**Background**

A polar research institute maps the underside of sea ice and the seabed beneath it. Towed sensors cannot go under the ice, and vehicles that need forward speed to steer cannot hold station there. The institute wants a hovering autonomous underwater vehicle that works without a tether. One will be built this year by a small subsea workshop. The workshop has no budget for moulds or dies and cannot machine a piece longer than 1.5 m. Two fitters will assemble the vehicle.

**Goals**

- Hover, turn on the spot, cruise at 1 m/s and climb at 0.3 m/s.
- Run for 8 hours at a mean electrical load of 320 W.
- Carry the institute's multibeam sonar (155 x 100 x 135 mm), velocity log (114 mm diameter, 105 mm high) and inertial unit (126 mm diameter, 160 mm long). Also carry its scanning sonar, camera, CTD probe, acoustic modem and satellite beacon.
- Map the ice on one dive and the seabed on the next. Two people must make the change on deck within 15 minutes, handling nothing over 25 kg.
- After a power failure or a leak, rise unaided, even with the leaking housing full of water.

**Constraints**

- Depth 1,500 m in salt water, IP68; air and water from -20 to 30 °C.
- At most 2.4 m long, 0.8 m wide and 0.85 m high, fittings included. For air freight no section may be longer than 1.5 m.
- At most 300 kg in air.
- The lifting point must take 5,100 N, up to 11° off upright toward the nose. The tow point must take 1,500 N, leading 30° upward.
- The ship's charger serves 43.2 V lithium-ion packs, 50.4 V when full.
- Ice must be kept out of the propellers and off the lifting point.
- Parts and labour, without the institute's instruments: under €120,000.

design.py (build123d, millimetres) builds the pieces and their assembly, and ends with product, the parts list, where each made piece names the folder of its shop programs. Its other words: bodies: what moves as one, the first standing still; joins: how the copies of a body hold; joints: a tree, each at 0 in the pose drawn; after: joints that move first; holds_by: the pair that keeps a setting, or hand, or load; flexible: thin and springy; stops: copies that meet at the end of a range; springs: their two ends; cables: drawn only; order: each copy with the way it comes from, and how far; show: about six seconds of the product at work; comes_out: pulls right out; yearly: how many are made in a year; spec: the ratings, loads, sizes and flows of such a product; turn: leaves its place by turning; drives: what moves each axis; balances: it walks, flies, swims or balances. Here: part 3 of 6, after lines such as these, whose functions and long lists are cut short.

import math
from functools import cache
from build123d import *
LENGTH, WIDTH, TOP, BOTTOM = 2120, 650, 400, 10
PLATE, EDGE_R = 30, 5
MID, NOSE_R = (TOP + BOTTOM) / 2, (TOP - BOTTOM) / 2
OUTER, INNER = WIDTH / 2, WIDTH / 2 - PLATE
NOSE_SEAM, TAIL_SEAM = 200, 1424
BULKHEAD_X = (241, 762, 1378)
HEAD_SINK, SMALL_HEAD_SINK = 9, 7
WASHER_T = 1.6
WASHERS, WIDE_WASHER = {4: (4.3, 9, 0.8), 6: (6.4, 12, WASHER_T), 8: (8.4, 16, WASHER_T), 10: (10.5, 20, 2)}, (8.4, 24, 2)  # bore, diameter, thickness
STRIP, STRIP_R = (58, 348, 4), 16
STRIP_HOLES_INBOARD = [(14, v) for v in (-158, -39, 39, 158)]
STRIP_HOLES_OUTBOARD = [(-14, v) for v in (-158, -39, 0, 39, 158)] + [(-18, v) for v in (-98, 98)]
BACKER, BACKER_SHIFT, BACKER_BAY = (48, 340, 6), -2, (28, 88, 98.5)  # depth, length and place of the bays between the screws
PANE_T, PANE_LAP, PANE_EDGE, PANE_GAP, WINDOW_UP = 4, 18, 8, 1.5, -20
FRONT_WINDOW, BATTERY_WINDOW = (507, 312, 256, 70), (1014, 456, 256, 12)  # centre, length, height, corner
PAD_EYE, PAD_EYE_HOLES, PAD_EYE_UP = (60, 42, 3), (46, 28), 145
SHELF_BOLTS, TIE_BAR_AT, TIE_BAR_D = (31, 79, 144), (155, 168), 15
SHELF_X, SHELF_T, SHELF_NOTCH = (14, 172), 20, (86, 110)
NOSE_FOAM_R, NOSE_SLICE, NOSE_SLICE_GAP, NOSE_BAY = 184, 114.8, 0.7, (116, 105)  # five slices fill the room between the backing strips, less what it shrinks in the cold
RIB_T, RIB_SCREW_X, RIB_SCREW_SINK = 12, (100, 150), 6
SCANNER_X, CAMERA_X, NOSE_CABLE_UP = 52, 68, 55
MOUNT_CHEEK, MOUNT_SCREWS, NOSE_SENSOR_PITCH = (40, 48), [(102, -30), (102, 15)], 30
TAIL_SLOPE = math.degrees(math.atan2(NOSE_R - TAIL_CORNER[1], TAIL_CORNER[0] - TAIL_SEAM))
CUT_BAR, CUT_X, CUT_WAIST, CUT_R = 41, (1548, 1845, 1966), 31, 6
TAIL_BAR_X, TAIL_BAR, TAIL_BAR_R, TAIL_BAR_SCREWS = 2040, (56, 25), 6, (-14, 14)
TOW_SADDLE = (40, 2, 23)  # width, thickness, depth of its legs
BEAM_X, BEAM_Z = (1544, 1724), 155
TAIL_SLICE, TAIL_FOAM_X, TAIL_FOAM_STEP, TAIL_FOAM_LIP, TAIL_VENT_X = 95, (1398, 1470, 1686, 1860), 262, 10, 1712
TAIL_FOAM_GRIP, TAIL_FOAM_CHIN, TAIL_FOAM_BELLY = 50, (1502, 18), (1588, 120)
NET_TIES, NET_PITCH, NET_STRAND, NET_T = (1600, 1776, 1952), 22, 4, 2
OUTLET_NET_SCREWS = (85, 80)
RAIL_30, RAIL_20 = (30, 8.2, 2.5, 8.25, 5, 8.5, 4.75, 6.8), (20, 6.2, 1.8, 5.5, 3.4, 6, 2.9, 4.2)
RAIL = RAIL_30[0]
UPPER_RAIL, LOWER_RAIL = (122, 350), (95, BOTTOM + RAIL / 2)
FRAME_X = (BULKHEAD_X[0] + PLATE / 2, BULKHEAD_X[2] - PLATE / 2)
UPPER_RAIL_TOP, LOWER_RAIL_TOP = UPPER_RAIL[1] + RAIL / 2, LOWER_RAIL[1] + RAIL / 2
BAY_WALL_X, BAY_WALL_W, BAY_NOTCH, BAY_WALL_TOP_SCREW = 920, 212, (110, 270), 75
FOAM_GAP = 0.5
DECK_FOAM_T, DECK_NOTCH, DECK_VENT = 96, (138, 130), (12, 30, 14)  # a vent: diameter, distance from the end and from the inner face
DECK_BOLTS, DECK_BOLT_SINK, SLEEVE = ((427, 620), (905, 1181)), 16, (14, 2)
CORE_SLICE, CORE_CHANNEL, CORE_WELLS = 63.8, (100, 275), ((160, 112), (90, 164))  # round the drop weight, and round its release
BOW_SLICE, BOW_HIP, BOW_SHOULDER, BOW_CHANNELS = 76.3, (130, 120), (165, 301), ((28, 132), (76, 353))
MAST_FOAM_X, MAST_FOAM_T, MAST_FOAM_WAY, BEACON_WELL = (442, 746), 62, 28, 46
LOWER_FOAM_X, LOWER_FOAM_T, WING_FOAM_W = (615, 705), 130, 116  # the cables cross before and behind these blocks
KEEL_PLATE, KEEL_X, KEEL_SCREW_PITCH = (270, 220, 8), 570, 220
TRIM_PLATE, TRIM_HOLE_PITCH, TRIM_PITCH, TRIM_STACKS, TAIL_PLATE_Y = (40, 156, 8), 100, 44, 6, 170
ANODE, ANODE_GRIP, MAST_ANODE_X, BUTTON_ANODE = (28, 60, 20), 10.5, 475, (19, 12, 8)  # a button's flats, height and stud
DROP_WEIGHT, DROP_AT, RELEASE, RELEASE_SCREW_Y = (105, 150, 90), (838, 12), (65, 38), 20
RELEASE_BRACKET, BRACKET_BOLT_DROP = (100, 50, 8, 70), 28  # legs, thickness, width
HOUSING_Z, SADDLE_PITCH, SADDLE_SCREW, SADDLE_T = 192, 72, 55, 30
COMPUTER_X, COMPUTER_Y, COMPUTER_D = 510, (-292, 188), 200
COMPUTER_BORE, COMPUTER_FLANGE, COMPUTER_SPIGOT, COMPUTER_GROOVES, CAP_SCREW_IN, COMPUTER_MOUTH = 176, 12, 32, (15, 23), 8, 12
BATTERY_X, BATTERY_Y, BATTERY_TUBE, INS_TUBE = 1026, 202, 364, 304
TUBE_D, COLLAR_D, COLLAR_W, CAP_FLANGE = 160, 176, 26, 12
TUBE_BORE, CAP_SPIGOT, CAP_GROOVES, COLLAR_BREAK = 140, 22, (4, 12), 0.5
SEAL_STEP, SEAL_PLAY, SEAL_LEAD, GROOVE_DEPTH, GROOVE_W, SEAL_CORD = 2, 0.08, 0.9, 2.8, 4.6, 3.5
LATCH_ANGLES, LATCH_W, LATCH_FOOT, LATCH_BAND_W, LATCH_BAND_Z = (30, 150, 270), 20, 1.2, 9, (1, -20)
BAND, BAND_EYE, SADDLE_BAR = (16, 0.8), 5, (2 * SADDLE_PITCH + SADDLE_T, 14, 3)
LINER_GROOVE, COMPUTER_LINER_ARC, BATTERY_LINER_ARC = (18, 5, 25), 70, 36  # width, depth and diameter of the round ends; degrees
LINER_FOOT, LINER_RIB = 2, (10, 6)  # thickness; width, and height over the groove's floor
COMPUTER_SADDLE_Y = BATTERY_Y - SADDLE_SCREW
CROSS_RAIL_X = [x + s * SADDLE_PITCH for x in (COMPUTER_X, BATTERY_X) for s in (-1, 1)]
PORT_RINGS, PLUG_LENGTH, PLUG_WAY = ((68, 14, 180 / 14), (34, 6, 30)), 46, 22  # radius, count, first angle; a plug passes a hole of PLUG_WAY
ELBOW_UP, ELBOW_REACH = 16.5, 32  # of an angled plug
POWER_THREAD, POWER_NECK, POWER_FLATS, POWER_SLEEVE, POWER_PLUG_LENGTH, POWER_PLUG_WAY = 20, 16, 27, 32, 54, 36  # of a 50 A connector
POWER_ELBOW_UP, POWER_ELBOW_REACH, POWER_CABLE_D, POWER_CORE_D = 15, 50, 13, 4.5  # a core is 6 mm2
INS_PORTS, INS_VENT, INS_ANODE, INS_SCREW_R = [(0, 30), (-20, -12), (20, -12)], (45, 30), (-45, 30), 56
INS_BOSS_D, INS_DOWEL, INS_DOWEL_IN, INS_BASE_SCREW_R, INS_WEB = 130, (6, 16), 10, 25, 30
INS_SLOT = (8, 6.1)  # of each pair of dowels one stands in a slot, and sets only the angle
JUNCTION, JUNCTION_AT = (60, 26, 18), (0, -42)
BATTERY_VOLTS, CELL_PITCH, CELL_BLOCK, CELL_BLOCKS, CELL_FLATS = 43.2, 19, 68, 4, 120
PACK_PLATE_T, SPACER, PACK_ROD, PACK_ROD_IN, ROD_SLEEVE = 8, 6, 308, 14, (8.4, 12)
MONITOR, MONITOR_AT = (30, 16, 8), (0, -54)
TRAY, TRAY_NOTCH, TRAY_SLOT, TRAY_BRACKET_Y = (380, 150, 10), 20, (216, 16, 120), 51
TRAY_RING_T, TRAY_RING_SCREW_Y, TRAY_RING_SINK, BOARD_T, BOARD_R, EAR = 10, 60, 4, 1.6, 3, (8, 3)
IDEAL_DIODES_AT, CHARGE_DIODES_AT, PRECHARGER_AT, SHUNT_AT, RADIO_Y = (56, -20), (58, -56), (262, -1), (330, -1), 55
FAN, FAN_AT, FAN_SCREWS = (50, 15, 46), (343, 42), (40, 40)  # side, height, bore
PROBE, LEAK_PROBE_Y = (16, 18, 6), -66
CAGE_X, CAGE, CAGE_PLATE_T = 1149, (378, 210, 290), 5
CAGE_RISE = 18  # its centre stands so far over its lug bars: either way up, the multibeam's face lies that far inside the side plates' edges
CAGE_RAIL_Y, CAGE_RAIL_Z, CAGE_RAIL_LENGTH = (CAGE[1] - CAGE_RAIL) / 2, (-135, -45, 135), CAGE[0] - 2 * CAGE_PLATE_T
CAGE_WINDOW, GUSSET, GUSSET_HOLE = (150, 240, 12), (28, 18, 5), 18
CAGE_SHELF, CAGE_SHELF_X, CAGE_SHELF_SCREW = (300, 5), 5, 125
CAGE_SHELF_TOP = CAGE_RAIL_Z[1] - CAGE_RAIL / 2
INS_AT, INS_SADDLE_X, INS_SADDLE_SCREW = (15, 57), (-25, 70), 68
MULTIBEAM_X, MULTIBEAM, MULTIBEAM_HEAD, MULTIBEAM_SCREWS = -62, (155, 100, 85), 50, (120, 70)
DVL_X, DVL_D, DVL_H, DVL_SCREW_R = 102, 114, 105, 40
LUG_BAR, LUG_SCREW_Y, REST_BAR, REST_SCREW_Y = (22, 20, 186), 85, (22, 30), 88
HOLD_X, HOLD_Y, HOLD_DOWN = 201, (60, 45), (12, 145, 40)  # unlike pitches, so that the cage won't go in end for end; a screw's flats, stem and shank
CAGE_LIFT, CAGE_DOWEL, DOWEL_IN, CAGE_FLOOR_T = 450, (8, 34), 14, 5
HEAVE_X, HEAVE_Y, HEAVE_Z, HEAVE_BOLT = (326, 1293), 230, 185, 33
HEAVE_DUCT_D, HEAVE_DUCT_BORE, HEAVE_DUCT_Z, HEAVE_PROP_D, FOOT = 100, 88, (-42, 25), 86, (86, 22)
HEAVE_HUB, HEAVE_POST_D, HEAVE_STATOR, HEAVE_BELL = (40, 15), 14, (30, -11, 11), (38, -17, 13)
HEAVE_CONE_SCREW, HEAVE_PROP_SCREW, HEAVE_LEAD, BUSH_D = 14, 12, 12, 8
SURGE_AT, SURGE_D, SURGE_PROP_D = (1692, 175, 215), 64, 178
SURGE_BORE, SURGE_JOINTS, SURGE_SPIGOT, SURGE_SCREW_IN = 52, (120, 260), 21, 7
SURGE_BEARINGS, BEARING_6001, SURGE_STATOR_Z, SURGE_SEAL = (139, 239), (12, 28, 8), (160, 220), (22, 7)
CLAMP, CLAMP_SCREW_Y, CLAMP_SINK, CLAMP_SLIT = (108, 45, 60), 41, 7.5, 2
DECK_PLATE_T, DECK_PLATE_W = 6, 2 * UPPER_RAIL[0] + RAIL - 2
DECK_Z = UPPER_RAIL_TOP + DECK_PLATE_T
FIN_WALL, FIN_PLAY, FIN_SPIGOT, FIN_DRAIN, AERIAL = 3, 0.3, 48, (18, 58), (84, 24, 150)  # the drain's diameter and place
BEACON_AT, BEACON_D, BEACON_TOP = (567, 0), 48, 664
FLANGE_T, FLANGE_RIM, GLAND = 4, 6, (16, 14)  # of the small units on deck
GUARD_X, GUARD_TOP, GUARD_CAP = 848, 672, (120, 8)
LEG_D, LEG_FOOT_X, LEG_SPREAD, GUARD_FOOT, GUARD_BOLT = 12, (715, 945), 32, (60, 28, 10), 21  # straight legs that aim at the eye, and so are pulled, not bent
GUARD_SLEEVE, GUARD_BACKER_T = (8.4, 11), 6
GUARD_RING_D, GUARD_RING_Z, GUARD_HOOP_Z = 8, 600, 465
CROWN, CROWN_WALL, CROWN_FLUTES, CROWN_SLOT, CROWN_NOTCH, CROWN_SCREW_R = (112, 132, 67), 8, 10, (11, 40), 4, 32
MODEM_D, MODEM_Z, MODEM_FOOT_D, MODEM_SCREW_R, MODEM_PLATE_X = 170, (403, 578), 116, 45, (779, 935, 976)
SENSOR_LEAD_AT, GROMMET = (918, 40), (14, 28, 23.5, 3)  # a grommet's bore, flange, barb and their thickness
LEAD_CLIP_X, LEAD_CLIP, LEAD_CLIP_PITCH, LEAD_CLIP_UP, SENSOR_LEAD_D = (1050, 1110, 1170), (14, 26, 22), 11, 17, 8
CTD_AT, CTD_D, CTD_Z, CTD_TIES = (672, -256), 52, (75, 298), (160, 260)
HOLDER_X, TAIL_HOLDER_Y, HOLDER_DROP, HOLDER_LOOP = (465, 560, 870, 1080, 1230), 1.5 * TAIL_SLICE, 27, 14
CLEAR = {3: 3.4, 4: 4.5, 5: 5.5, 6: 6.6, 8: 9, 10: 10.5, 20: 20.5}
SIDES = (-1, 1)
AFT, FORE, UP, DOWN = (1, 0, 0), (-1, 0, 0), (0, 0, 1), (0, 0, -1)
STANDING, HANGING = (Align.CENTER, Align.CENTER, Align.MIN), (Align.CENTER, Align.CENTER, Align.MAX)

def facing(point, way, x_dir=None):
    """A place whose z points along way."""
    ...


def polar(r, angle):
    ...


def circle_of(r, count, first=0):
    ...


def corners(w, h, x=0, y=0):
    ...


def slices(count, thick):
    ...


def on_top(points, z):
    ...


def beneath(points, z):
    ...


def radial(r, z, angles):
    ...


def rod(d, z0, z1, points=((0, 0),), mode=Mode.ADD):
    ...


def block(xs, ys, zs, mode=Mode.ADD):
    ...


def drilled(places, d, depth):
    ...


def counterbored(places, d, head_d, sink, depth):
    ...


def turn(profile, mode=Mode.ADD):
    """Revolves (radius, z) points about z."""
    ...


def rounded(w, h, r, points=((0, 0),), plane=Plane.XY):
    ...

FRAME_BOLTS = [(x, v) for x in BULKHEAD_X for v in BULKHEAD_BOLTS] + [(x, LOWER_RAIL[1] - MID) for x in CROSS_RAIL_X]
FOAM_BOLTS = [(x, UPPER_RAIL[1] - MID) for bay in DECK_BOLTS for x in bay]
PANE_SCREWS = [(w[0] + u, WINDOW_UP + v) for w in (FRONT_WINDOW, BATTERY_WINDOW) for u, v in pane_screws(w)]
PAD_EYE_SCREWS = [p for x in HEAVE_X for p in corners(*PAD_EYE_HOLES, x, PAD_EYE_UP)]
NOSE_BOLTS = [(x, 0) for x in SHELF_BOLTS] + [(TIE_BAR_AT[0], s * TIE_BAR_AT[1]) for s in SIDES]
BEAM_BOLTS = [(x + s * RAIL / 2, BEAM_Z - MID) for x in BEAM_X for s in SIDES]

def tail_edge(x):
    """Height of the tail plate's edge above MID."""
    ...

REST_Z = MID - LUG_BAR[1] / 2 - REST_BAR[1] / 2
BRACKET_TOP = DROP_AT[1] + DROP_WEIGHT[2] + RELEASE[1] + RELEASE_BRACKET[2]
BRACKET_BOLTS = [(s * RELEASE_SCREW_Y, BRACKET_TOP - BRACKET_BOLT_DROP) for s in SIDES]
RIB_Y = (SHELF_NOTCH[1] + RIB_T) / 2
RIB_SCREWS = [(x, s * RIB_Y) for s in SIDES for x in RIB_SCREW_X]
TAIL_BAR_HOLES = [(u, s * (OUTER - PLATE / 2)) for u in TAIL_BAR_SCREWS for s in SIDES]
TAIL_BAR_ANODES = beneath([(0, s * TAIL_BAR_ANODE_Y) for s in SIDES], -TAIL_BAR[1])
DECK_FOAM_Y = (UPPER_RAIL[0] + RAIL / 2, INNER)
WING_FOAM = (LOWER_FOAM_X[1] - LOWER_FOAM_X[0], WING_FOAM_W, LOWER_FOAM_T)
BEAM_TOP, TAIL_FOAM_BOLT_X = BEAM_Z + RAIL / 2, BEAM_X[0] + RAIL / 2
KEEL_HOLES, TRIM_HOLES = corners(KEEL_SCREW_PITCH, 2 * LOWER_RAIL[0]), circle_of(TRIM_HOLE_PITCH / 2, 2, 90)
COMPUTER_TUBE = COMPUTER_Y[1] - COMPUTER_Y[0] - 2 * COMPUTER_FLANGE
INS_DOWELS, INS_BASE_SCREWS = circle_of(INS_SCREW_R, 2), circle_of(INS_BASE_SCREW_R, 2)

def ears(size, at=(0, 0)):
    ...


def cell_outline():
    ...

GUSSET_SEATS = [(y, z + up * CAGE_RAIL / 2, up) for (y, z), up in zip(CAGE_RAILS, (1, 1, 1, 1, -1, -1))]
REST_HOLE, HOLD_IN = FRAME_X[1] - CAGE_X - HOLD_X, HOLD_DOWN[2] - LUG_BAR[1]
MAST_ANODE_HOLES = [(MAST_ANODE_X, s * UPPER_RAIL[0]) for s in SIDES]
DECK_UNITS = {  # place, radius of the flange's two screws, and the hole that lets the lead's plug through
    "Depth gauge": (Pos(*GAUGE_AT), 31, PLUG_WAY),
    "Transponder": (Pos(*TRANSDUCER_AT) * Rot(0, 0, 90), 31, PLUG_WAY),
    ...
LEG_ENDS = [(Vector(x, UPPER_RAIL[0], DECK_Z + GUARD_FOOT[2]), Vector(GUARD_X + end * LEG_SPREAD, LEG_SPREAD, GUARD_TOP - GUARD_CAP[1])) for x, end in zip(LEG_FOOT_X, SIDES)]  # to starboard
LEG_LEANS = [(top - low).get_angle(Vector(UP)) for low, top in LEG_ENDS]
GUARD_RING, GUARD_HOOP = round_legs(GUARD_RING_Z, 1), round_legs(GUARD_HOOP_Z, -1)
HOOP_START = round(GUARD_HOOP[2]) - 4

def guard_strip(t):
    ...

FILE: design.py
@cache
def make_guard_foot():
    return guard_strip(GUARD_FOOT[2])


@cache
def make_guard_backing_bar():
    """Carries the rail on its whole width. The bolts, at 10 N m, pull it against sleeves in the rail, not against the slot's lips."""
    return guard_strip(GUARD_BACKER_T)


def guard_leg(k):
    """Mitred at both ends, to lie flat on its foot and under the cap."""
    length, level = (LEG_ENDS[k][1] - LEG_ENDS[k][0]).length, Rot(0, LEG_LEANS[k], 0)
    with BuildPart() as leg:
        rod(LEG_D, -LEG_D, length + LEG_D)
        split(bisect_by=Plane(level), keep=Keep.TOP)
        split(bisect_by=Plane(Pos(0, 0, length) * level), keep=Keep.BOTTOM)
    return leg.part


@cache
def make_guard_leg():
    return guard_leg(0)


@cache
def make_rear_guard_leg():
    return guard_leg(1)


@cache
def make_guard_ring():
    with BuildPart() as ring:
        Torus(GUARD_RING[1], GUARD_RING_D / 2)
    return ring.part


@cache
def make_guard_hoop():
    """The lower ring is open between the rear legs, where the sensor unit passes"""
    with BuildPart() as hoop:
        with BuildSketch(Plane.XZ):
            with Locations((GUARD_HOOP[1], 0)):
                Circle(GUARD_RING_D / 2)
        revolve(axis=Axis.Z, revolution_arc=360 - 2 * HOOP_START)
    return hoop.part


@cache
def make_guard_cap():
    d, t = GUARD_CAP
    with BuildPart() as disc:
        rod(d, 0, t)
        drilled(on_top(circle_of(CROWN_SCREW_R, 2, 90), t), 5, t)
        drilled([Pos(0, 0, t)], CLEAR[20], t)
    return disc.part


@cache
def make_lifting_crown():
    """A fluted cup that fends the ice off the lifting eye; its slots reach down to the floor, and drain it. The ship's hook takes a rope strop, which is reeved through the eye."""
    low, high, h = CROWN[0] / 2, CROWN[1] / 2, CROWN[2]
    lean = math.degrees(math.atan2(high - low, h))
    flutes = [Rot(0, 0, 360 * k / CROWN_FLUTES) * Pos(low, 0, 0) * Rot(0, lean, 0) for k in range(CROWN_FLUTES)]
    with BuildPart() as crown:
        turn([(21.5, 0), (low, 0), (high, h), (high - CROWN_WALL, h), (low - CROWN_WALL + 1, 4), (21.5, 4)])
        with Locations(*[p * Pos(0, 0, 7) for p in flutes]):
            Box(CROWN_WALL, 15, h - 12, align=STANDING, mode=Mode.SUBTRACT)
        with Locations(*[Rot(0, 0, 180 / CROWN_FLUTES) * p * Pos(-CROWN_WALL - 2, 0, 1) for p in flutes]):
            Box(9, 4, h - 4, align=STANDING)
        for z, tall in ((4, CROWN_SLOT[1]), (h - CROWN_NOTCH, 2 * CROWN_NOTCH)):
            with Locations((0, 0, z)), PolarLocations(low, CROWN_FLUTES):
                Box(3 * CROWN_WALL, CROWN_SLOT[0], tall, align=STANDING, mode=Mode.SUBTRACT)
        drilled(on_top(circle_of(CROWN_SCREW_R, 2, 90), 4), CLEAR[5], 4)
    return crown.part


# ======== Bought parts

def socket(z, across, depth):
    with BuildSketch(Plane.XY.offset(z)) as key:
        RegularPolygon(across / 2, 6, major_radius=False)
    extrude(key.sketch, -depth, mode=Mode.SUBTRACT)


def hexagon(across, z0, z1):
    with BuildSketch(Plane.XY.offset(z0)) as flats:
        RegularPolygon(across / 2, 6, major_radius=False)
    extrude(flats.sketch, z1 - z0)


def shank(d, length):
    return [(0, -length), (d / 2 - 0.5, -length), (d / 2, 0.5 - length)]


@cache
def make_cap_screw(d, length):
    head, key = {3: (5.5, 2.5), 4: (7, 3), 5: (8.5, 4), 6: (10, 5), 8: (13, 6)}[d]
    with BuildPart() as screw:
        turn(shank(d, length) + [(d / 2, 0), (head / 2, 0), (head / 2, 0.9 * d), (head / 2 - 0.1 * d, d), (0, d)])
        socket(d, key, 0.55 * d)
    return screw.part


@cache
def make_button_screw(d, length):
    head, high = 1.9 * d, 0.55 * d
    with BuildPart() as screw:
        turn(shank(d, length) + [(d / 2, 0), (head / 2, 0), (head / 2, 0.15 * high), (0.45 * head, 0.4 * high), (0.2 * head, high), (0, high)])
        socket(high, 0.6 * d, 0.6 * high)
    return screw.part


@cache
def make_flush_screw(d, length):
    with BuildPart() as screw:
        turn(shank(d, length) + [(d / 2, -0.62 * d), (1.12 * d, 0), (0, 0)])
        socket(0, 0.6 * d, 0.44 * d)
    return screw.part


@cache
def make_nut(d, across, high, crown=0):
    """crown: the height of a nylon insert above the flats."""
    with BuildPart() as nut:
        hexagon(across, 0, high)
        if crown:
            rod(across - 1, high, high + crown)
        rod(d, 0, high + crown, mode=Mode.SUBTRACT)
    return nut.part


@cache
def make_ring(bore, d, high):
    """Washers, bearing rings, standoffs, seals and collars."""
    with BuildPart() as ring:
        rod(d, 0, high)
        rod(bore, 0, high, mode=Mode.SUBTRACT)
    return ring.part


@cache
def make_insert(d):
    with BuildPart() as insert:
        rod(d + 1, -2 * d, 0)
        rod(d, -2 * d, 0, mode=Mode.SUBTRACT)
    return insert.part


@cache
def make_grooved_pin(d, length, grooves):
    with BuildPart() as pin:
        rod(d, 0, length)
        chamfer(pin.edges().filter_by(GeomType.CIRCLE), d / 10)
        rod(d + 0.08, *grooves)
    return pin.part


@cache
def make_dowel(d, length):
    with BuildPart() as pin:
        rod(d, 0, length)
        chamfer(pin.edges().filter_by(GeomType.CIRCLE), d / 10)
    return pin.part


@cache
def make_guide_pin():
    """Its bullet nose finds a hole that is 3 mm aside."""
    r, length = CAGE_DOWEL[0] / 2, CAGE_DOWEL[1]
    with BuildPart() as pin:
        turn([(0, 0), (r - 0.5, 0), (r + 0.02, 1), (r + 0.02, DOWEL_IN), (r, DOWEL_IN), (r, length - 2 * r), (1, length), (0, length)])
    return pin.part


@cache
def make_stud(d, length):
    with BuildPart() as stud:
        rod(d, -length, 0)
    return stud.part


@cache
def make_o_ring(bore, cord):
    with BuildPart() as ring:
        Torus((bore + cord) / 2, cord / 2)
    return ring.part


@cache
def make_slot_nut(profile, d):
    """z = 0 is the rail's face, x runs along the slot. A sprung ball on the slot's floor keeps it where it is set."""
    _, slot, lip, cavity, straight, depth, floor, _ = profile
    half = [(slot / 2 - 0.2, -0.4), (slot / 2 - 0.2, -lip), (cavity - 0.6, -lip), (cavity - 0.6, -straight), (floor + 0.3, 1 - depth)]
    with BuildPart() as nut:
        with BuildSketch(Plane.YZ):
            Polygon(*half, *[(-u, v) for u, v in reversed(half)], align=None)
        extrude(amount=1.2 * d, both=True)
        rod(d, -depth, 0, mode=Mode.SUBTRACT)
        with Locations((0.85 * d, 0, 1.5 - depth)):
            Sphere(1.5)
    return nut.part


@cache
def make_gusset():
    leg, w, t = GUSSET
    with BuildPart() as gusset:
        with BuildSketch(Plane.XZ):
            Polygon((0, 0), (leg, 0), (leg, t), (t, leg), (0, leg), align=None)
        extrude(amount=w / 2, both=True)
        block((t, leg), (3 - w / 2, w / 2 - 3), (t, leg), Mode.SUBTRACT)
        drilled([Pos(GUSSET_HOLE, 0, t), facing((t, 0, GUSSET_HOLE), AFT)], CLEAR[5], t)
    return gusset.part


@cache
def make_pad_eye():
    with BuildPart() as eye:
        with Locations(Pos(0, 0, PAD_EYE[2] + 4) * Rot(90, 0, 0)):
            Torus(14, 4)
        split(bisect_by=Plane.XY.offset(1))
        extrude(rounded(*PAD_EYE[:2], 5), PAD_EYE[2])
        drilled(on_top(corners(*PAD_EYE_HOLES), PAD_EYE[2]), CLEAR[5], PAD_EYE[2])
    return eye.part


@cache
def make_eye_bolt(d, length):
    """To DIN 580; the ring lies in the x-z plane."""
    outer, inner, high, collar = {10: (45, 25, 45, 8), 20: (72, 40, 71, 15)}[d]
    with BuildPart() as eye:
        with Locations(Pos(0, 0, high - outer / 2) * Rot(90, 0, 0)):
            Torus((outer + inner) / 4, (outer - inner) / 4)
        split(bisect_by=Plane.XY.offset(1))
        turn(shank(d, length) + [(d / 2, 0), (inner / 2, 0), (inner / 2, collar / 2), (0, collar - 1)])
    return eye.part


NET_COLUMNS = int(2 * INNER // NET_PITCH)


@cache
def make_tail_net():
    """Keeps ice out of the surge thrusters. x = 0 is at the first tie."""
    rows = round((NET_TIES[-1] - NET_TIES[0]) / NET_PITCH) + 2
    across = (2 * INNER + NET_STRAND) / NET_COLUMNS
    with BuildPart() as net:
        with BuildSketch():
            with Locations(((rows - 1) * NET_PITCH / 2, 0)):
                Rectangle(rows * NET_PITCH + NET_STRAND, WIDTH - 2 * EDGE_R - 2)
                with GridLocations(NET_PITCH, across, rows, NET_COLUMNS):
                    Rectangle(NET_PITCH - NET_STRAND, across - NET_STRAND, mode=Mode.SUBTRACT)
        extrude(amount=NET_T)
    return net.part


@cache
def make_outlet_net():
    """Bulges under a heave thruster's outlet; z = 0 lies on the belly."""
    w, h = (2 * v for v in OUTLET_NET_SCREWS)
    r, sag = h / 2 - 4, BOTTOM - NET_T
    with BuildPart() as net:
        extrude(rounded(w + 16, h + 16, 8), -NET_T)
        turn([(0, -BOTTOM), (r / 2, -BOTTOM), (r, -NET_T), (0, -NET_T)])
        turn([(0, -sag), (r / 2, -sag), (r, 0), (0, 0)], Mode.SUBTRACT)
        with GridLocations(NET_PITCH, NET_PITCH, 7, 7):
            Box(NET_PITCH - NET_STRAND, NET_PITCH - NET_STRAND, 4 * BOTTOM, mode=Mode.SUBTRACT)
        drilled(on_top(corners(w, h), 0), CLEAR[5], NET_T)
    return net.part


def tie(inside):
    """A cable tie drawn round a sketch."""
    with BuildSketch() as loop:
        add(inside)
        offset(amount=1.3)
        add(inside, mode=Mode.SUBTRACT)
    extrude(loop.sketch, 2.4, both=True)


@cache
def make_net_tie():
    with BuildPart() as band:
        tie(rounded(PLATE + 0.1, CUT_BAR + NET_T + 0.2, 0.2))
    return band.part


@cache
def make_ctd_tie():
    with BuildPart() as band:
        with BuildSketch(mode=Mode.PRIVATE) as inside:
            Circle(CTD_D / 2)
            Rectangle(CTD_D / 2 + 9, CTD_D, align=(Align.MIN, Align.CENTER))
        tie(inside.sketch)
    return band.part


@cache
def make_cable_holder():
    """Hangs in a rail's slot, z = 0 on its face; the cables run along x."""
    with BuildPart() as holder:
        rod(RAIL_30[1], 0, 5)
        turn([(0, 0), (9, 0), (9, -3), (4, -6), (4, HOLDER_LOOP / 2 - HOLDER_DROP + 0.5), (0, HOLDER_LOOP / 2 - HOLDER_DROP + 0.5)])
        with BuildSketch(Plane.YZ):
            with Locations((0, -HOLDER_DROP)):
                Circle(HOLDER_LOOP / 2 + 1.3)
                Circle(HOLDER_LOOP / 2, mode=Mode.SUBTRACT)
        extrude(amount=2.4, both=True)
    return holder.part


@cache
def make_lead_clip():
    """Stands in a rail's slot, z = 0 on its face; two strands snap in from above. Its lugs are left off"""
    length, w, high = LEAD_CLIP
    with BuildPart() as clip:
        rod(RAIL_30[1], -5, 0)
        extrude(rounded(length, w, 2), high)
        for y in slices(2, LEAD_CLIP_PITCH):
            drilled([facing((length / 2, y, LEAD_CLIP_UP), AFT)], SENSOR_LEAD_D, length)
            block((-length, length), (y - 0.4 * SENSOR_LEAD_D, y + 0.4 * SENSOR_LEAD_D), (LEAD_CLIP_UP, high), Mode.SUBTRACT)
    return clip.part


@cache
def make_lead_grommet():
    """Slit, and pushed in round the lead once its plug is through."""
    bore, flange, barb, t = GROMMET
    r, top = PLUG_WAY / 2, DECK_PLATE_T + t
    with BuildPart() as grommet:
        turn([(bore / 2, -t), (r - 1, -t), (barb / 2, 0), (r, 0), (r, DECK_PLATE_T), (flange / 2, DECK_PLATE_T), (flange / 2, top), (bore / 2, top)])
    return grommet.part


@cache
def make_edge_grommet():
    _, w, h = TRAY_SLOT
    with BuildPart() as strip:
        extrude(rounded(w + 4, h + 4, 8, plane=Plane.XY.offset(-1)), TRAY[2] + 2)
        extrude(rounded(w + 4, h + 4, 8), TRAY[2], mode=Mode.SUBTRACT)
        extrude(rounded(w, h, 6), TRAY[2])
        extrude(rounded(w - 2, h - 2, 5), 2 * TRAY[2], both=True, mode=Mode.SUBTRACT)
    return strip.part


@cache
def make_band(d):
    """A worm-drive band with an eye at each end."""
    w, t = BAND
    eye = -d / 2 - BAND_EYE
    with BuildPart() as band:
        with BuildSketch():
            for r, mode in ((d / 2 + t, Mode.ADD), (d / 2, Mode.SUBTRACT)):
                with Locations((0, -d / 2)):
                    SlotCenterToCenter(d, 2 * r, rotation=90, mode=mode)
            with Locations((0, eye - 9)):
                Rectangle(2 * d, 2 * d, align=(Align.CENTER, Align.MIN), mode=Mode.INTERSECT)
        extrude(amount=w / 2, both=True)
        block((-12, 12), (d / 2 + t / 4, d / 2 + 9), (-w / 2, w / 2))
        drilled([facing((s * (d / 2 + t), eye, 0), (s, 0, 0)) for s in SIDES], CLEAR[5], 2 * t)
    return band.part


@cache
def make_liner(d, arc):
    """A rubber T-section at its free height. Its foot fills the width of a saddle's groove, and its rib has room to bulge."""
    wide, deep, _ = LINER_GROOVE
    with BuildPart() as strip:
        with BuildSketch(Plane.XZ.rotated((0, 0, -90 - arc / 2))):
            with Locations((d / 2 + deep, 0)):
                for w, high in ((wide, LINER_FOOT), LINER_RIB):
                    Rectangle(high, w, align=(Align.MAX, Align.CENTER))
        revolve(axis=Axis.Z, revolution_arc=arc)
    return strip.part


@cache
def make_latch():
    """Hooks over a cap's rim and behind the tube's collar; x points outward from the axis. The bands pass through its base and its keeper, and strap their feet down."""
    r, back = COLLAR_D / 2, -COLLAR_W
    with BuildPart() as latch:
        with BuildSketch(Plane.XZ):
            Polygon((r, CAP_FLANGE), (r - 7, CAP_FLANGE), (r - 7, CAP_FLANGE + 3), (r + 4, CAP_FLANGE + 3), (r + 4, 2), (r + 9, -4), (r + 9, back - 8), (r + 2, back - 28), (r - 1, back - 28), (r - 1, back - 8), (r - 7, back - 8), (r - 7, back), (r, back), align=None)
        extrude(amount=LATCH_W / 2, both=True)
        block((r + 6, r + 10), (-6, 6), (back, 2), Mode.SUBTRACT)
        for z in LATCH_BAND_Z:
            block((r + LATCH_FOOT, r + LATCH_FOOT + BAND[1] + 0.2), (-LATCH_W, LATCH_W), (z - 0.1, z + LATCH_BAND_W + 0.1), Mode.SUBTRACT)
    return latch.part

def over_feet(grow):
    """What a band takes in that runs round a rim and over the latches' feet."""
    r, foot = COLLAR_D / 2 + grow, (COLLAR_D / 2 + LATCH_FOOT + grow, LATCH_W / 2)
    spread = math.floor(math.degrees(math.atan2(foot[1], foot[0]) + math.acos(r / math.hypot(*foot))))
    with BuildSketch() as inside:
        Circle(r)
        with PolarLocations(0, len(LATCH_ANGLES), LATCH_ANGLES[0]):
            Polygon((0, 0), polar(r, -spread), (foot[0], -foot[1]), foot, polar(r, spread), align=None)
    return inside.sketch


@cache
def make_latch_band():
    """Its worm lies toward +y."""
    r = COLLAR_D / 2
    with BuildPart() as band:
        extrude(over_feet(BAND[1]), LATCH_BAND_W)
        block((-10, 10), (r - 2, r + 9), (-1, LATCH_BAND_W + 1))
        with Locations(facing((10, r + 5, LATCH_BAND_W / 2), AFT)):
            Cylinder(3.5, 6, align=STANDING)
        extrude(Pos(0, 0, -1) * over_feet(0), LATCH_BAND_W + 2, mode=Mode.SUBTRACT)
    return band.part


@cache
def make_connector(angled=False):
    """A wet-mateable bulkhead socket with its keyed plug; an angled plug points to -y."""
    with BuildPart() as plug:
        rod(12, -13, 0)
        hexagon(19, 0, 9)
        if angled:
            block((-8, 8), (-14, 8), (9, 2 * ELBOW_UP - 9))
            with Locations(facing((0, -14, ELBOW_UP), (0, -1, 0))):
                Cone(7, 5, ELBOW_REACH - 14, align=STANDING)
        else:
            turn([(0, 9), (10, 9), (10, 28), (7.5, 30), (5, PLUG_LENGTH), (0, PLUG_LENGTH)])
    return plug.part


@cache
def make_power_connector(angled=False):
    """The same for 50 A; the angled one is of the flat kind, and passes the battery's window."""
    r, seat = POWER_SLEEVE / 2, 6
    with BuildPart() as plug:
        rod(POWER_THREAD, -POWER_NECK, 0)
        hexagon(POWER_FLATS, 0, seat if angled else 9)
        if angled:
            extrude(rounded(POWER_SLEEVE, 2.5 * r, 6, [(0, -r / 4)], Plane.XY.offset(seat)), 2 * (POWER_ELBOW_UP - seat))
            with Locations(facing((0, -1.5 * r, POWER_ELBOW_UP), (0, -1, 0))):
                Cone(8.5, 7.5, POWER_ELBOW_REACH - 1.5 * r, align=STANDING)
        else:
            turn([(0, 9), (r, 9), (r, 38), (11, 40), (8, POWER_PLUG_LENGTH), (0, POWER_PLUG_LENGTH)])
    return plug.part


@cache
def make_plug(length, boot=0):
    """An M10 plug with its seal; with a boot, a potted cable entry."""
    with BuildPart() as plug:
        rod(10, -length, 0)
        hexagon(14, 0, 6)
        if boot:
            turn([(0, 6), (6, 6), (4.5, 6 + boot), (0, 6 + boot)])
            rod(6, -length, 6 - length, mode=Mode.SUBTRACT)
    return plug.part


def make_washer(d):
    return make_ring(*WASHERS[d])


@cache
def make_cell_block():
    cells = [((i + j / 2) * CELL_PITCH, j * CELL_PITCH * math.sqrt(3) / 2) for i in range(-3, 4) for j in range(-3, 4) if abs(i + j) <= 3 and (i or j)]
    with BuildPart() as pack:
        for z in (0, CELL_BLOCK - 7):
            extrude(Pos(0, 0, z) * cell_outline(), 7)
        rod(18.3, 7, CELL_BLOCK - 7, cells)
        rod(ROD_SLEEVE[1] + 0.5, 0, CELL_BLOCK, mode=Mode.SUBTRACT)
    return pack.part


@cache
def make_module(size):
    """An electronic unit with an ear at each end."""
    with BuildPart() as unit:
        extrude(rounded(*size[:2], 2), size[2])
        extrude(rounded(size[0] + 2 * EAR[0], 16, 2), EAR[1])
        drilled(on_top(ears(size), EAR[1]), CLEAR[3], EAR[1])
    return unit.part


@cache
def make_fan():
    side, high, bore = FAN
    with BuildPart() as fan:
        extrude(rounded(side, side, 4), high)
        rod(bore + 1, 0, high, mode=Mode.SUBTRACT)
        rod(bore / 2, 1, high - 1)
        with Locations((0, 0, high / 2)), PolarLocations(0.39 * bore, 7):
            Box(0.29 * bore, 1, high - 3, rotation=(50, 0, 0))
        drilled(on_top(corners(*FAN_SCREWS), high), CLEAR[3], high)
    return fan.part


@cache
def make_ins():
    with BuildPart() as unit:
        turn([(0, 0), (63, 0), (63, 6), (48, 6), (48, 152), (42, 160), (0, 160)])
        drilled(on_top(circle_of(INS_SCREW_R, 3, 90), 6), CLEAR[5], 6)
        drilled(on_top(INS_DOWELS[:1], 6), INS_DOWEL[0] + 0.02, 6)
        with BuildSketch():
            with Locations(INS_DOWELS[1]):
                SlotOverall(INS_SLOT[0], INS_DOWEL[0] + 0.02)
        extrude(amount=6, mode=Mode.SUBTRACT)
    return unit.part


MULTIBEAM_PLUG, DVL_PLUG = (-MULTIBEAM[0] / 2 - 18, -20, -26), (0, DVL_D / 2 + 11, -28)


@cache
def make_multibeam():
    length, w, h = MULTIBEAM
    with BuildPart() as sonar:
        extrude(rounded(length, w, 4), -h)
        with BuildSketch(Plane.YZ):
            Polygon((-w / 2 + 2, -h), (-w / 2 + 8, -h - MULTIBEAM_HEAD), (w / 2 - 8, -h - MULTIBEAM_HEAD), (w / 2 - 2, -h), align=None)
        extrude(amount=length / 2 - 4, both=True)
        for s in SIDES:
            with BuildSketch(Plane.XZ.offset(s * (w / 2 - 10))):
                with Locations((0, -h - MULTIBEAM_HEAD / 2)):
                    for k in range(8, 0, -1):
                        Circle(8 * k, mode=Mode.SUBTRACT if k % 2 else Mode.ADD)
                    Rectangle(length, MULTIBEAM_HEAD - 4, mode=Mode.INTERSECT)
            extrude(amount=s * 10, mode=Mode.SUBTRACT)
        extrude(rounded(length - 24, 22, 4, [(0, -17)], Plane.XZ.offset(w / 2)), -1, mode=Mode.SUBTRACT)
        drilled([facing((-length / 2, v, z), FORE) for v, z in corners(w - 20, h - 16, 0, -h / 2)], 6, 2)
        x, y, z = MULTIBEAM_PLUG
        block((x - 10, -length / 2), (y - 11, y + 11), (z - 44, z - 22))
        rod(15, z - 22, z, [(x, y)])
        drilled(on_top(corners(*MULTIBEAM_SCREWS), 0), 5, 14)
    return sonar.part


@cache
def make_dvl():
    r = DVL_D / 2
    with BuildPart() as log:
        turn([(0, 0), (r - 3, 0), (r - 3, -44), (r, -44), (r, 16 - DVL_H), (r - 36, -DVL_H), (0, -DVL_H)])
        with Locations(*[Rot(0, 0, a) * Pos(r - 19, 0, 7.5 - DVL_H) * Rot(0, -24, 0) for a in (45, 135, 225, 315)]):
            Cylinder(16, 4)
        drilled(radial(r, -54, (0, 90, 180, 270)), 6, 2)
        _, y, z = DVL_PLUG
        block((-12, 10), (r - 5, y + 7), (z - 8, z + 8))
        drilled(on_top(circle_of(DVL_SCREW_R, 3), 0), 5, 14)
    return log.part


@cache
def make_scanning_sonar():
    with BuildPart() as sonar:
        rod(56, 0, 30)
        rod(50, 30, 78)
        fillet(sonar.edges().sort_by(Axis.Z)[-1], 14)
        drilled(beneath([(s * NOSE_SENSOR_PITCH / 2, 0) for s in SIDES], 0), 5, 12)
    return sonar.part


@cache
def make_camera():
    """Looks along z; its pad faces +x."""
    with BuildPart() as camera:
        turn([(0, -30), (17, -30), (17, 26), (20, 26), (20, 38), (14, 38), (14, 36), (0, 36)])
        block((6, 20), (-8, 8), (-24, 24))
        drilled([facing((20, 0, s * NOSE_SENSOR_PITCH / 2), AFT) for s in SIDES], 5, 9)
    return camera.part


@cache
def make_ctd():
    high = CTD_Z[1] - CTD_Z[0]
    with BuildPart() as probe:
        rod(CTD_D, 22, high)
        fillet(probe.edges().filter_by(GeomType.CIRCLE), 6)
        rod(16, 0, 22, [(-7, 0)])
        rod(4, 4, 22, [(10, 0)])
    return probe.part


@cache
def make_modem():
    r, (z0, z1) = MODEM_D / 2, (z - DECK_Z for z in MODEM_Z)
    with BuildPart() as modem:
        with BuildSketch(Plane.XZ):
            with BuildLine():
                Polyline((r - 24, z1), (0, z1), (0, -26), (9, -26), (9, 0), (MODEM_FOOT_D / 2, 0), (MODEM_FOOT_D / 2, z0), (r, z0), (r, z0 + 28), (r - 2, z0 + 29), (r, z0 + 30), (r, z0 + 92), (r - 1, z0 + 93))
                TangentArc((r - 1, z0 + 93), (r - 24, z1), tangent=(0, 1))
            make_face()
        revolve(axis=Axis.Z)
        drilled(beneath(circle_of(MODEM_SCREW_R, 4, 45), 0), 6, 17)
        turn([(10, z1), (18, z1), (17, z1 - 2), (11, z1 - 2)], Mode.SUBTRACT)
    return modem.part


NECK = 22


@cache
def make_beacon():
    r, high = BEACON_D / 2, BEACON_TOP - DECK_Z
    with BuildPart() as beacon:
        turn([(0, -NECK), (10, -NECK), (10, 0), (r, 0), (r, high - 96), (r - 2, high - 95), (r - 2, high - 89), (r, high - 88), (r, high - 24), (r - 1, high - 23), (r, high - 22), (r, high), (0, high)])
        fillet(beacon.edges().filter_by(GeomType.CIRCLE).sort_by(Axis.Z)[-1], 14)
    return beacon.part


def deck_flange(name):
    """Screwed down from above, over the hole that the lead and its plug go through."""
    _, r, way = DECK_UNITS[name]
    with BuildSketch() as flange:
        SlotOverall(2 * (r + FLANGE_RIM), way + FLANGE_RIM)
    extrude(flange.sketch, FLANGE_T)
    rod(GLAND[0], -GLAND[1], 0)
    drilled(on_top(circle_of(r, 2), FLANGE_T), CLEAR[4], FLANGE_T)


@cache
def make_deck_sensor(name, d, high, dome):
    """A small instrument, with a seam under its cap."""
    r, seam = d / 2, high - dome - 6
    with BuildPart() as sensor:
        turn([(0, 0), (r, 0), (r, seam - 1), (r - 1, seam), (r, seam + 1), (r, high), (0, high)])
        fillet(sensor.edges().filter_by(GeomType.CIRCLE).sort_by(Axis.Z)[-1], dome)
        deck_flange(name)
    return sensor.part


@cache
def make_depth_gauge():
    with BuildPart() as gauge:
        turn([(0, 0), (13, 0), (13, 30), (26, 30), (12, 66), (0, 66)])
        with Locations((0, 0, 48)), PolarLocations(22, 3):
            Box(18, 12, 26, mode=Mode.SUBTRACT)
        deck_flange("Depth gauge")
    return gauge.part


@cache
def make_aerial():
    with BuildPart() as aerial:
        extrude(rounded(*AERIAL[:2], 4), AERIAL[2])
    return aerial.part


@cache
def make_block_anode():
    with BuildPart() as anode:
        extrude(rounded(*ANODE[:2], 5), ANODE[2])
        counterbored([Pos(0, 0, ANODE[2])], 8, WASHERS[8][1] + 1, ANODE[2] - ANODE_GRIP, ANODE[2])
    return anode.part


@cache
def make_trim_plate():
    with BuildPart() as plate:
        extrude(rounded(*TRIM_PLATE[:2], 5), TRIM_PLATE[2])
        drilled(on_top(TRIM_HOLES, TRIM_PLATE[2]), CLEAR[8], TRIM_PLATE[2])
    return plate.part


@cache
def make_button_anode():
    across, high, stud = BUTTON_ANODE
    with BuildPart() as anode:
        hexagon(across, 0, high)
        rod(5, -stud, 0)
    return anode.part


@cache
def make_release():
    """Its pole face is z = 0."""
    with BuildPart() as magnet:
        rod(RELEASE[0], 0, RELEASE[1])
        drilled(on_top(circle_of(RELEASE_SCREW_Y, 2, 90), RELEASE[1]), 6, 15)
    return magnet.part


@cache
def make_heave_stator():
    d, z0, z1 = HEAVE_STATOR
    with BuildPart() as stator:
        rod(d, z0, z1)
        with PolarLocations(d / 2, 12):
            Box(2, 1.5, z1 - z0, mode=Mode.SUBTRACT)
        rod(HEAVE_POST_D, z0, z1, mode=Mode.SUBTRACT)
    return stator.part


@cache
def make_heave_rotor():
    d, z0, z1 = HEAVE_BELL
    with BuildPart() as rotor:
        turn([(0, z0), (d / 2, z0), (d / 2, z1), (HEAVE_STATOR[0] / 2 + 0.6, z1), (HEAVE_STATOR[0] / 2 + 0.6, z0 + 4.5), (5, z0 + 4.5), (5, HEAVE_STATOR[1] - 1.2), (2.98, HEAVE_STATOR[1] - 1.2), (2.98, HEAVE_DUCT_Z[1] + 10), (0, HEAVE_DUCT_Z[1] + 10)])
        drilled(beneath([(s * HEAVE_PROP_SCREW, 0) for s in SIDES], z0), 3, 4.5)
    return rotor.part


@cache
def make_shaft_collar():
    with BuildPart() as collar:
        rod(12, 0, 8)
        rod(6, 0, 8, mode=Mode.SUBTRACT)
        drilled(radial(6, 4, [0]), 4, 5)
    return collar.part


@cache
def make_set_screw(d, length):
    with BuildPart() as screw:
        turn(shank(d, length) + [(d / 2, 0), (0, 0)])
        socket(0, d / 2, 0.4 * d)
    return screw.part


@cache
def make_bush():
    with BuildPart() as bush:
        turn([(3.02, -8), (BUSH_D / 2 - 0.3, -8), (BUSH_D / 2 + 0.04, -7.4), (BUSH_D / 2 + 0.04, 0), (6, 0), (6, 1), (3.02, 1)])
    return bush.part


@cache
def make_surge_stator():
    high, r = SURGE_STATOR_Z[1] - SURGE_STATOR_Z[0], (SURGE_BORE - 0.06) / 2
    with BuildPart() as stator:
        turn([(16.5, -7), (23, -7), (23, 0), (r, 0), (r, high), (23, high), (23, high + 9), (16.5, high + 9)])
        with Locations((0, 0, high / 2)), PolarLocations(SURGE_BORE / 2, 6):
            Box(4, 4, high, mode=Mode.SUBTRACT)  # ways for the oil
    return stator.part


# ======== Where the copies stand

def across(x, y=0, z=0):
    """z aft, y up."""
    return facing((x, y, z), AFT, (0, 1, 0))


def abeam(x, y, z, side):
    """z toward that side, y up."""
    return facing((x, y, z), (0, side, 0), (-side, 0, 0))


def on_sides(points, depth=0, x_dir=AFT):
    """Places in the outer faces of both side plates, port first."""
    return [facing((x, s * (OUTER - depth), MID + v), (0, s, 0), x_dir) for s in SIDES for x, v in points]


def either_side(x, z):
    """A flat piece as drawn on the starboard side, and turned over to port."""
    return [Pos(x, 0, z) * Rot(180, 0, 0), Pos(x, 0, z)]


def within(frames, places):
    return [frame * place for frame in frames for place in places]


def raised(*heights):
    return [Pos(0, 0, z) for z in heights]


def ends_of(frame, tube):
    """The places of a housing's two caps."""
    return frame * Pos(0, 0, tube / 2), frame * Pos(0, 0, -tube / 2) * Rot(0, 180, 0)


STRIPS = on_sides([(NOSE_SEAM, 0)]) + on_sides([(TAIL_SEAM, 0)], x_dir=FORE)
TAIL_BARS = [Pos(TAIL_BAR_X, 0, MID + s * tail_edge(TAIL_BAR_X)) * Rot(0, s * TAIL_SLOPE, 0) * Rot(90 - 90 * s, 0, 0) for s in (1, -1)]
NET = Pos(NET_TIES[0], 0, MID + tail_edge(NET_TIES[0])) * Rot(0, TAIL_SLOPE, 0)
NOSE = Pos(0, 0, MID)
HEAVE = [facing((x, s * HEAVE_Y, HEAVE_Z), UP, (s, 0, 0)) for x in HEAVE_X for s in SIDES]
SURGE = [facing((SURGE_AT[0], s * SURGE_AT[1], SURGE_AT[2]), AFT, (0, -s, 0)) for s in SIDES]
CLAMP_BOLTS = [(BEAM_X[1] + u, s * SURGE_AT[1] + v) for s in SIDES for u, v in corners(RAIL, 2 * CLAMP_SCREW_Y)]
TAIL_FOAM_BOLTS = [(TAIL_FOAM_BOLT_X, y) for y in slices(6, TAIL_SLICE)]

HOUSING = abeam(COMPUTER_X, sum(COMPUTER_Y) / 2, HOUSING_Z, 1)
PORT_CAP, PLAIN_CAP = HOUSING * Pos(0, 0, COMPUTER_TUBE / 2), HOUSING * Pos(0, 0, -COMPUTER_TUBE / 2) * Rot(180, 0, 0)
IN_TRAY = facing((COMPUTER_X, COMPUTER_Y[1] - COMPUTER_FLANGE - COMPUTER_SPIGOT, HOUSING_Z - TRAY[2] / 2), UP, (0, -1, 0))
TRAY_BRACKETS = within([IN_TRAY], on_top([(0, s * TRAY_BRACKET_Y) for s in SIDES], TRAY[2]))
TRAY_RING = IN_TRAY * across(TRAY[0], 0, TRAY[2] / 2)
LEAK_PROBE, IN_RADIO = (TRAY_RING * facing((0, y, 0), DOWN, AFT) for y in (LEAK_PROBE_Y, RADIO_Y))
BATTERIES = [facing((BATTERY_X, s * BATTERY_Y, HOUSING_Z), FORE, (0, -1, 0)) for s in SIDES]
BATTERY_CAPS, BATTERY_BACKS = zip(*(ends_of(frame, BATTERY_TUBE) for frame in BATTERIES))
MONITORS = within(BATTERY_CAPS, [facing((*MONITOR_AT, -CAP_SPIGOT), DOWN, AFT)])
STACKS = within(BATTERIES, raised(CAP_SPIGOT - BATTERY_TUBE / 2))
STACK_TOP = CELL_BLOCKS * CELL_BLOCK
PACK_BOARD_Z = STACK_TOP + PACK_PLATE_T + SPACER
COMPUTER_SADDLES = [abeam(COMPUTER_X, s * COMPUTER_SADDLE_Y, HOUSING_Z, 1) for s in SIDES]
BATTERY_SADDLES = [across(x, s * BATTERY_Y, HOUSING_Z) for s in SIDES for x in CROSS_RAIL_X[2:]]
SADDLE_BARS = [facing((BATTERY_X, s * (BATTERY_Y + TUBE_D / 2 + BAND[1]), HOUSING_Z - TUBE_D / 2 - BAND_EYE), (0, s, 0), AFT) for s in SIDES]

IN_CAGE = Pos(CAGE_X, 0, MID + CAGE_RISE)
INS = IN_CAGE * facing((INS_AT[0], 0, INS_AT[1]), FORE, (0, -1, 0))
INS_CAP, INS_BACK = ends_of(INS, INS_TUBE)
INS_UNIT = INS_BACK * facing((0, 0, -CAP_SPIGOT), DOWN, FORE)
IN_JUNCTION = INS_CAP * facing((*JUNCTION_AT, -CAP_SPIGOT), DOWN, AFT)
INS_SADDLES = [IN_CAGE * across(x, 0, INS_AT[1]) for x in INS_SADDLE_X]
SMALL_CAPS = [cap for pair in (*zip(BATTERY_CAPS, BATTERY_BACKS), (INS_CAP, INS_BACK)) for cap in pair]
WORM_TURNS = (-120, 120, 120, -120, 0, 0)  # low and outboard on the batteries, on top of the INS housing
CAGE_PLATES = [IN_CAGE * facing((e * CAGE_RAIL_LENGTH / 2, 0, 0), (e, 0, 0), (0, e, 0)) for e in SIDES]
GUSSETS = [IN_CAGE * facing((e * CAGE_RAIL_LENGTH / 2, y, z), (0, 0, up), (-e, 0, 0)) for y, z, up in GUSSET_SEATS for e in SIDES]
SHELF_UNDER = CAGE_SHELF_TOP - CAGE_SHELF[1]
RESTS = [facing((CAGE_X + e * (HOLD_X + REST_HOLE), 0, REST_Z), UP, (-e, 0, 0)) for e in SIDES]
HOLD_SCREWS = [rest * Pos(REST_HOLE, -y, REST_BAR[1] / 2 + LUG_BAR[1]) for rest, y in zip(RESTS, HOLD_Y)]
LUG_BARS = [IN_CAGE * facing((e * CAGE[0] / 2, 0, -CAGE_RISE), UP, (e, 0, 0)) for e in SIDES]
GUARD = Pos(GUARD_X, 0, 0)
GUARD_FEET = [(x, s * UPPER_RAIL[0]) for x in LEG_FOOT_X for s in SIDES]
BRACKET = facing((BAY_WALL_X - PLATE / 2, 0, BRACKET_TOP), (0, -1, 0), FORE)

# Plastic parts the lower frame, the upper rails and the tail beams from each other, so each has its own zinc. The metal is left bare under an anode, and where plates lie on the rails
RAIL_ANODES = on_top([(CROSS_RAIL_X[1], s * BATTERY_Y) for s in SIDES], LOWER_RAIL_TOP) + [facing((x + e * RAIL / 2, 0, BEAM_Z - RAIL / 2), DOWN, AFT) for x, e in zip(BEAM_X, SIDES)]
MAST_ANODES = within(on_top(MAST_ANODE_HOLES, DECK_Z), [Rot(0, 0, 90)])

# Trim plates hang two deep in the keel, and under the rear tail beam, where they slide across to take out a list. Both places are open from below
KEEL = Pos(KEEL_X, 0, LOWER_RAIL_TOP)
KEEL_TRIM = [KEEL * facing((x, 0, 0), DOWN, AFT) for x in slices(TRIM_STACKS, TRIM_PITCH)]
TAIL_TRIM = [facing((BEAM_X[1] - RAIL / 2, TAIL_PLATE_Y, BEAM_Z - RAIL / 2), DOWN, AFT)]


def guard_legs(k):
    places = []
    for s in SIDES:
        low, top = (Vector(p.X, s * p.Y, p.Z) for p in LEG_ENDS[k])
        way = (top - low).normalized()
        places.append(facing(low, way, Vector(UP) - way * way.Z))
    return places


def bracket_screws(brackets):
    return within(brackets, [Pos(GUSSET_HOLE, 0, GUSSET[2]), facing((GUSSET[2], 0, GUSSET_HOLE), AFT)])


def band_screws(saddles, d, sides=SIDES):
    return within(saddles, [facing((s * (d / 2 + BAND[1]), -d / 2 - BAND_EYE, 0), (s, 0, 0)) for s in sides])


def ring_seats(caps, grooves):
    return within(caps, raised(*(-z - GROOVE_W / 2 for z in grooves)))


def in_beam(points, z):
    return [facing((x, y, z), UP, (0, 1, 0)) for x, y in points]


AT = {
    # Frame
    "Middle bulkhead": [across(BULKHEAD_X[1])],
    "Front bulkhead": [across(BULKHEAD_X[0])],
    "Rear bulkhead": [across(BULKHEAD_X[2])],
    "Bay wall": [across(BAY_WALL_X)],
    "Upper rail": [across(0, s * UPPER_RAIL[0], UPPER_RAIL[1]) for s in SIDES],
    "Port lower rail": [across(0, -LOWER_RAIL[0], LOWER_RAIL[1])],
    "Starboard lower rail": [across(0, *LOWER_RAIL)],
    "Cross rail": [abeam(x, 0, LOWER_RAIL[1], s) for s in SIDES for x in CROSS_RAIL_X],
    "Cross rail screw": [facing((x, s * (LOWER_RAIL[0] - RAIL / 2 + HEAD_SINK), LOWER_RAIL[1]), (0, -s, 0)) for s in SIDES for x in CROSS_RAIL_X],
    "Rail screw": [facing((x + e * (PLATE - HEAD_SINK), s * y, z), (e, 0, 0)) for x, e in zip(FRAME_X, SIDES) for s in SIDES for y, z in (UPPER_RAIL, LOWER_RAIL)],
    "Bay wall screw": beneath([(x, s * LOWER_RAIL[0]) for x in (BULKHEAD_X[1], BAY_WALL_X) for s in SIDES], BOTTOM + HEAD_SINK),
    "Port plate": on_sides([(0, 0)])[:1],
    "Starboard plate": on_sides([(0, 0)])[1:],
    "Plate screw": on_sides(FRAME_BOLTS, HEAD_SINK),
    "Splice strip": STRIPS,
    "Backing strip": within(STRIPS, raised(-PLATE - BACKER[2])),
    "Inner splice screw": within(STRIPS, on_top(STRIP_HOLES_INBOARD, STRIP[2])),
    "Outer splice screw": within(STRIPS, on_top(STRIP_HOLES_OUTBOARD, STRIP[2])),
    "Front pane": on_sides([(FRONT_WINDOW[0], WINDOW_UP)], PANE_T),
    "Battery pane": on_sides([(BATTERY_WINDOW[0], WINDOW_UP)], PANE_T),
    "Pane screw": on_sides(PANE_SCREWS, -WASHERS[4][2]),  # only snug, 0.2 N m, so that the pane can slide
    "Pad eye": on_sides([(x, PAD_EYE_UP) for x in HEAVE_X]),
    "Pad eye screw": on_sides(PAD_EYE_SCREWS, -PAD_EYE[2]),
    "Outlet net": [Pos(x, s * HEAVE_Y, BOTTOM) for x in HEAVE_X for s in SIDES],
    "Net screw": beneath([p for x, e in zip(HEAVE_X, SIDES) for s in SIDES for p in corners(*(2 * v for v in OUTLET_NET_SCREWS), x, s * HEAVE_Y) if abs(p[1]) > HEAVE_Y or e * (p[0] - x) > 0], BOTTOM - NET_T),
    "Keel plate": [KEEL],
    "Keel plate screw": within([KEEL], on_top(KEEL_HOLES, KEEL_PLATE[2] + WASHER_T)),
    "Trim plate": within(KEEL_TRIM, raised(0, TRIM_PLATE[2])) + TAIL_TRIM,
    "Trim plate screw": within(KEEL_TRIM, on_top(TRIM_HOLES, 2 * TRIM_PLATE[2] + WASHER_T)),
    "Tail trim screw": within(TAIL_TRIM, on_top(TRIM_HOLES, TRIM_PLATE[2] + WASHER_T)),
    "Ballast slot nut": within([KEEL], on_top(KEEL_HOLES, 0)) + within(within(TAIL_TRIM, on_top(TRIM_HOLES, 0)), [Rot(0, 0, 90)]),
    "Anode": RAIL_ANODES + MAST_ANODES,
    "Anode screw": within(RAIL_ANODES, raised(ANODE_GRIP + WASHER_T)),
    "Mast anode screw": within(MAST_ANODES, raised(ANODE_GRIP + WASHER_T)),
    "Anode slot nut": within(RAIL_ANODES, [Rot(0, 0, 90)]) + on_top(MAST_ANODE_HOLES, UPPER_RAIL_TOP),
    "Release bracket": [BRACKET],
    "Bracket screw": [facing((BAY_WALL_X - PLATE / 2 - RELEASE_BRACKET[2], y, z), FORE) for y, z in BRACKET_BOLTS],
    "Bracket nut": [facing((BAY_WALL_X + PLATE / 2 + WASHER_T, y, z), AFT) for y, z in BRACKET_BOLTS],
    "Release magnet": [Pos(DROP_AT[0], 0, DROP_AT[1] + DROP_WEIGHT[2])],
    "Release screw": on_top([(DROP_AT[0], s * RELEASE_SCREW_Y) for s in SIDES], BRACKET_TOP),
    "Drop weight": [Pos(DROP_AT[0], 0, DROP_AT[1])],
    "Cable holder": on_top([(x, s * UPPER_RAIL[0]) for s in SIDES for x in HOLDER_X], UPPER_RAIL_TOP - RAIL) + on_top([(x + RAIL / 2, s * TAIL_HOLDER_Y) for x in BEAM_X for s in SIDES], BEAM_Z - RAIL / 2),
    # Buoyancy amidships
    "Front deck foam": either_side(0, UPPER_RAIL[1]),
    "Rear deck foam": either_side(0, UPPER_RAIL[1]),
    "Sleeve": [abeam(x, 0, MID + v, s) for s in SIDES for x, v in FOAM_BOLTS],
    "Deck bolt": on_sides(FOAM_BOLTS, DECK_BOLT_SINK),
    "Deck slot nut": on_sides(FOAM_BOLTS, OUTER - DECK_FOAM_Y[0]),
    "Front outlet foam": either_side(0, LOWER_RAIL[1]),
    "Saddle bay foam": [p for pair in zip(either_side(COMPUTER_X, LOWER_RAIL[1]), either_side(BATTERY_X, LOWER_RAIL[1])) for p in pair],
    "Front belly foam": either_side(0, LOWER_RAIL[1]),
    "Rear belly foam": either_side(0, LOWER_RAIL[1]),
    "Rear outlet foam": either_side(0, LOWER_RAIL[1]),
    "Keel foam": [Pos(0, 0, LOWER_RAIL[1])],
    "Core foam": [across((BULKHEAD_X[1] + BAY_WALL_X) / 2 - k * CORE_SLICE) for k in (1, 0)],
    "Bow foam": [across(FRAME_X[0] + FOAM_GAP + k * BOW_SLICE) for k in (1, 0)],
    "Modem foam": [Pos(0, 0, DECK_Z)],
    "Mast foam": [Pos(0, 0, UPPER_RAIL_TOP)],
    "Lower mast foam": [Pos(0, 0, UPPER_RAIL_TOP - MAST_FOAM_T)],
    "Wing foam": [Pos(LOWER_FOAM_X[0] + w / 2, s * (DECK_FOAM_Y[0] + h / 2), UPPER_RAIL[1] - DECK_FOAM_T / 2) * Rot(0, 0, 45 - 45 * s) for s, (w, h) in zip(SIDES, (WING_FOAM[1::-1], WING_FOAM[:2]))],
    # Nose
    "Nose plate": on_sides([(0, 0)]),
    "Nose screw": on_sides(NOSE_BOLTS, HEAD_SINK),
    "Nose shelf": [NOSE],
    "Nose rib": [facing((0, s * RIB_Y, MID), (0, 1, 0), AFT) for s in SIDES],
    "Rib screw": within([NOSE], on_top(RIB_SCREWS, SHELF_T / 2 - RIB_SCREW_SINK)),
    "Tie bar": [abeam(TIE_BAR_AT[0], 0, MID + s * TIE_BAR_AT[1], 1) for s in SIDES],
    "Nose cover": [abeam(0, 0, MID, -1)],
    "Nose foam": [abeam(0, y, MID, -1) for y in slices(5, NOSE_SLICE + NOSE_SLICE_GAP) if y],
    "Middle nose foam": [abeam(0, 0, MID, -1)],
    "Nose mount": [NOSE],
    "Mount screw": within([NOSE], on_top(MOUNT_SCREWS, SHELF_T / 2 + 6)),
    "Scanning sonar": [abeam(SCANNER_X, MOUNT_CHEEK[0], MID, -1)],
    "Camera": [facing((CAMERA_X, 0, MID - NOSE_CABLE_UP), FORE, (0, 1, 0))],
    "Nose sensor screw": [abeam(x + s * NOSE_SENSOR_PITCH / 2, y, z, 1) for x, y, z in ((SCANNER_X, MOUNT_CHEEK[1], MID), (CAMERA_X, MOUNT_CHEEK[1] - 18, MID - NOSE_CABLE_UP)) for s in SIDES],
    # Tail
    "Port tail plate": on_sides([(0, 0)])[:1],
    "Starboard tail plate": on_sides([(0, 0)])[1:],
    "Tail beam": [abeam(x, 0, BEAM_Z, -1) for x in BEAM_X],
    "Beam screw": on_sides(BEAM_BOLTS, HEAD_SINK),
    "Beam slot nut": in_beam(TAIL_FOAM_BOLTS + CLAMP_BOLTS, BEAM_TOP),
    "Tail foam": [abeam(0, y, 0, -1) for y in slices(6, TAIL_SLICE) if abs(y) > TAIL_SLICE],
    "Middle tail foam": [abeam(0, y, 0, -1) for y in slices(2, TAIL_SLICE)],
    "Tail sleeve": on_top(TAIL_FOAM_BOLTS, BEAM_TOP),
    "Foam screw": on_top(TAIL_FOAM_BOLTS, BEAM_TOP + TAIL_FOAM_GRIP + WIDE_WASHER[2]),
    "Upper tail bar": TAIL_BARS[:1],
    "Lower tail bar": TAIL_BARS[1:],
    "Tail bar screw": within(TAIL_BARS, on_top(TAIL_BAR_HOLES, -SMALL_HEAD_SINK)),
    "Bar anode": within(TAIL_BARS[:1], TAIL_BAR_ANODES),
    "Tow saddle": TAIL_BARS[:1],

    "Tow eye": [TAIL_BARS[0] * facing((TAIL_BAR[0] / 2 + TOW_SADDLE[1], 0, -TAIL_BAR[1] / 2), AFT, UP)],
    "Tow eye nut": [TAIL_BARS[0] * facing((-TAIL_BAR[0] / 2 - TOW_SADDLE[1], 0, -TAIL_BAR[1] / 2), FORE, (0, 1, 0))],
    "Tail net": [NET],
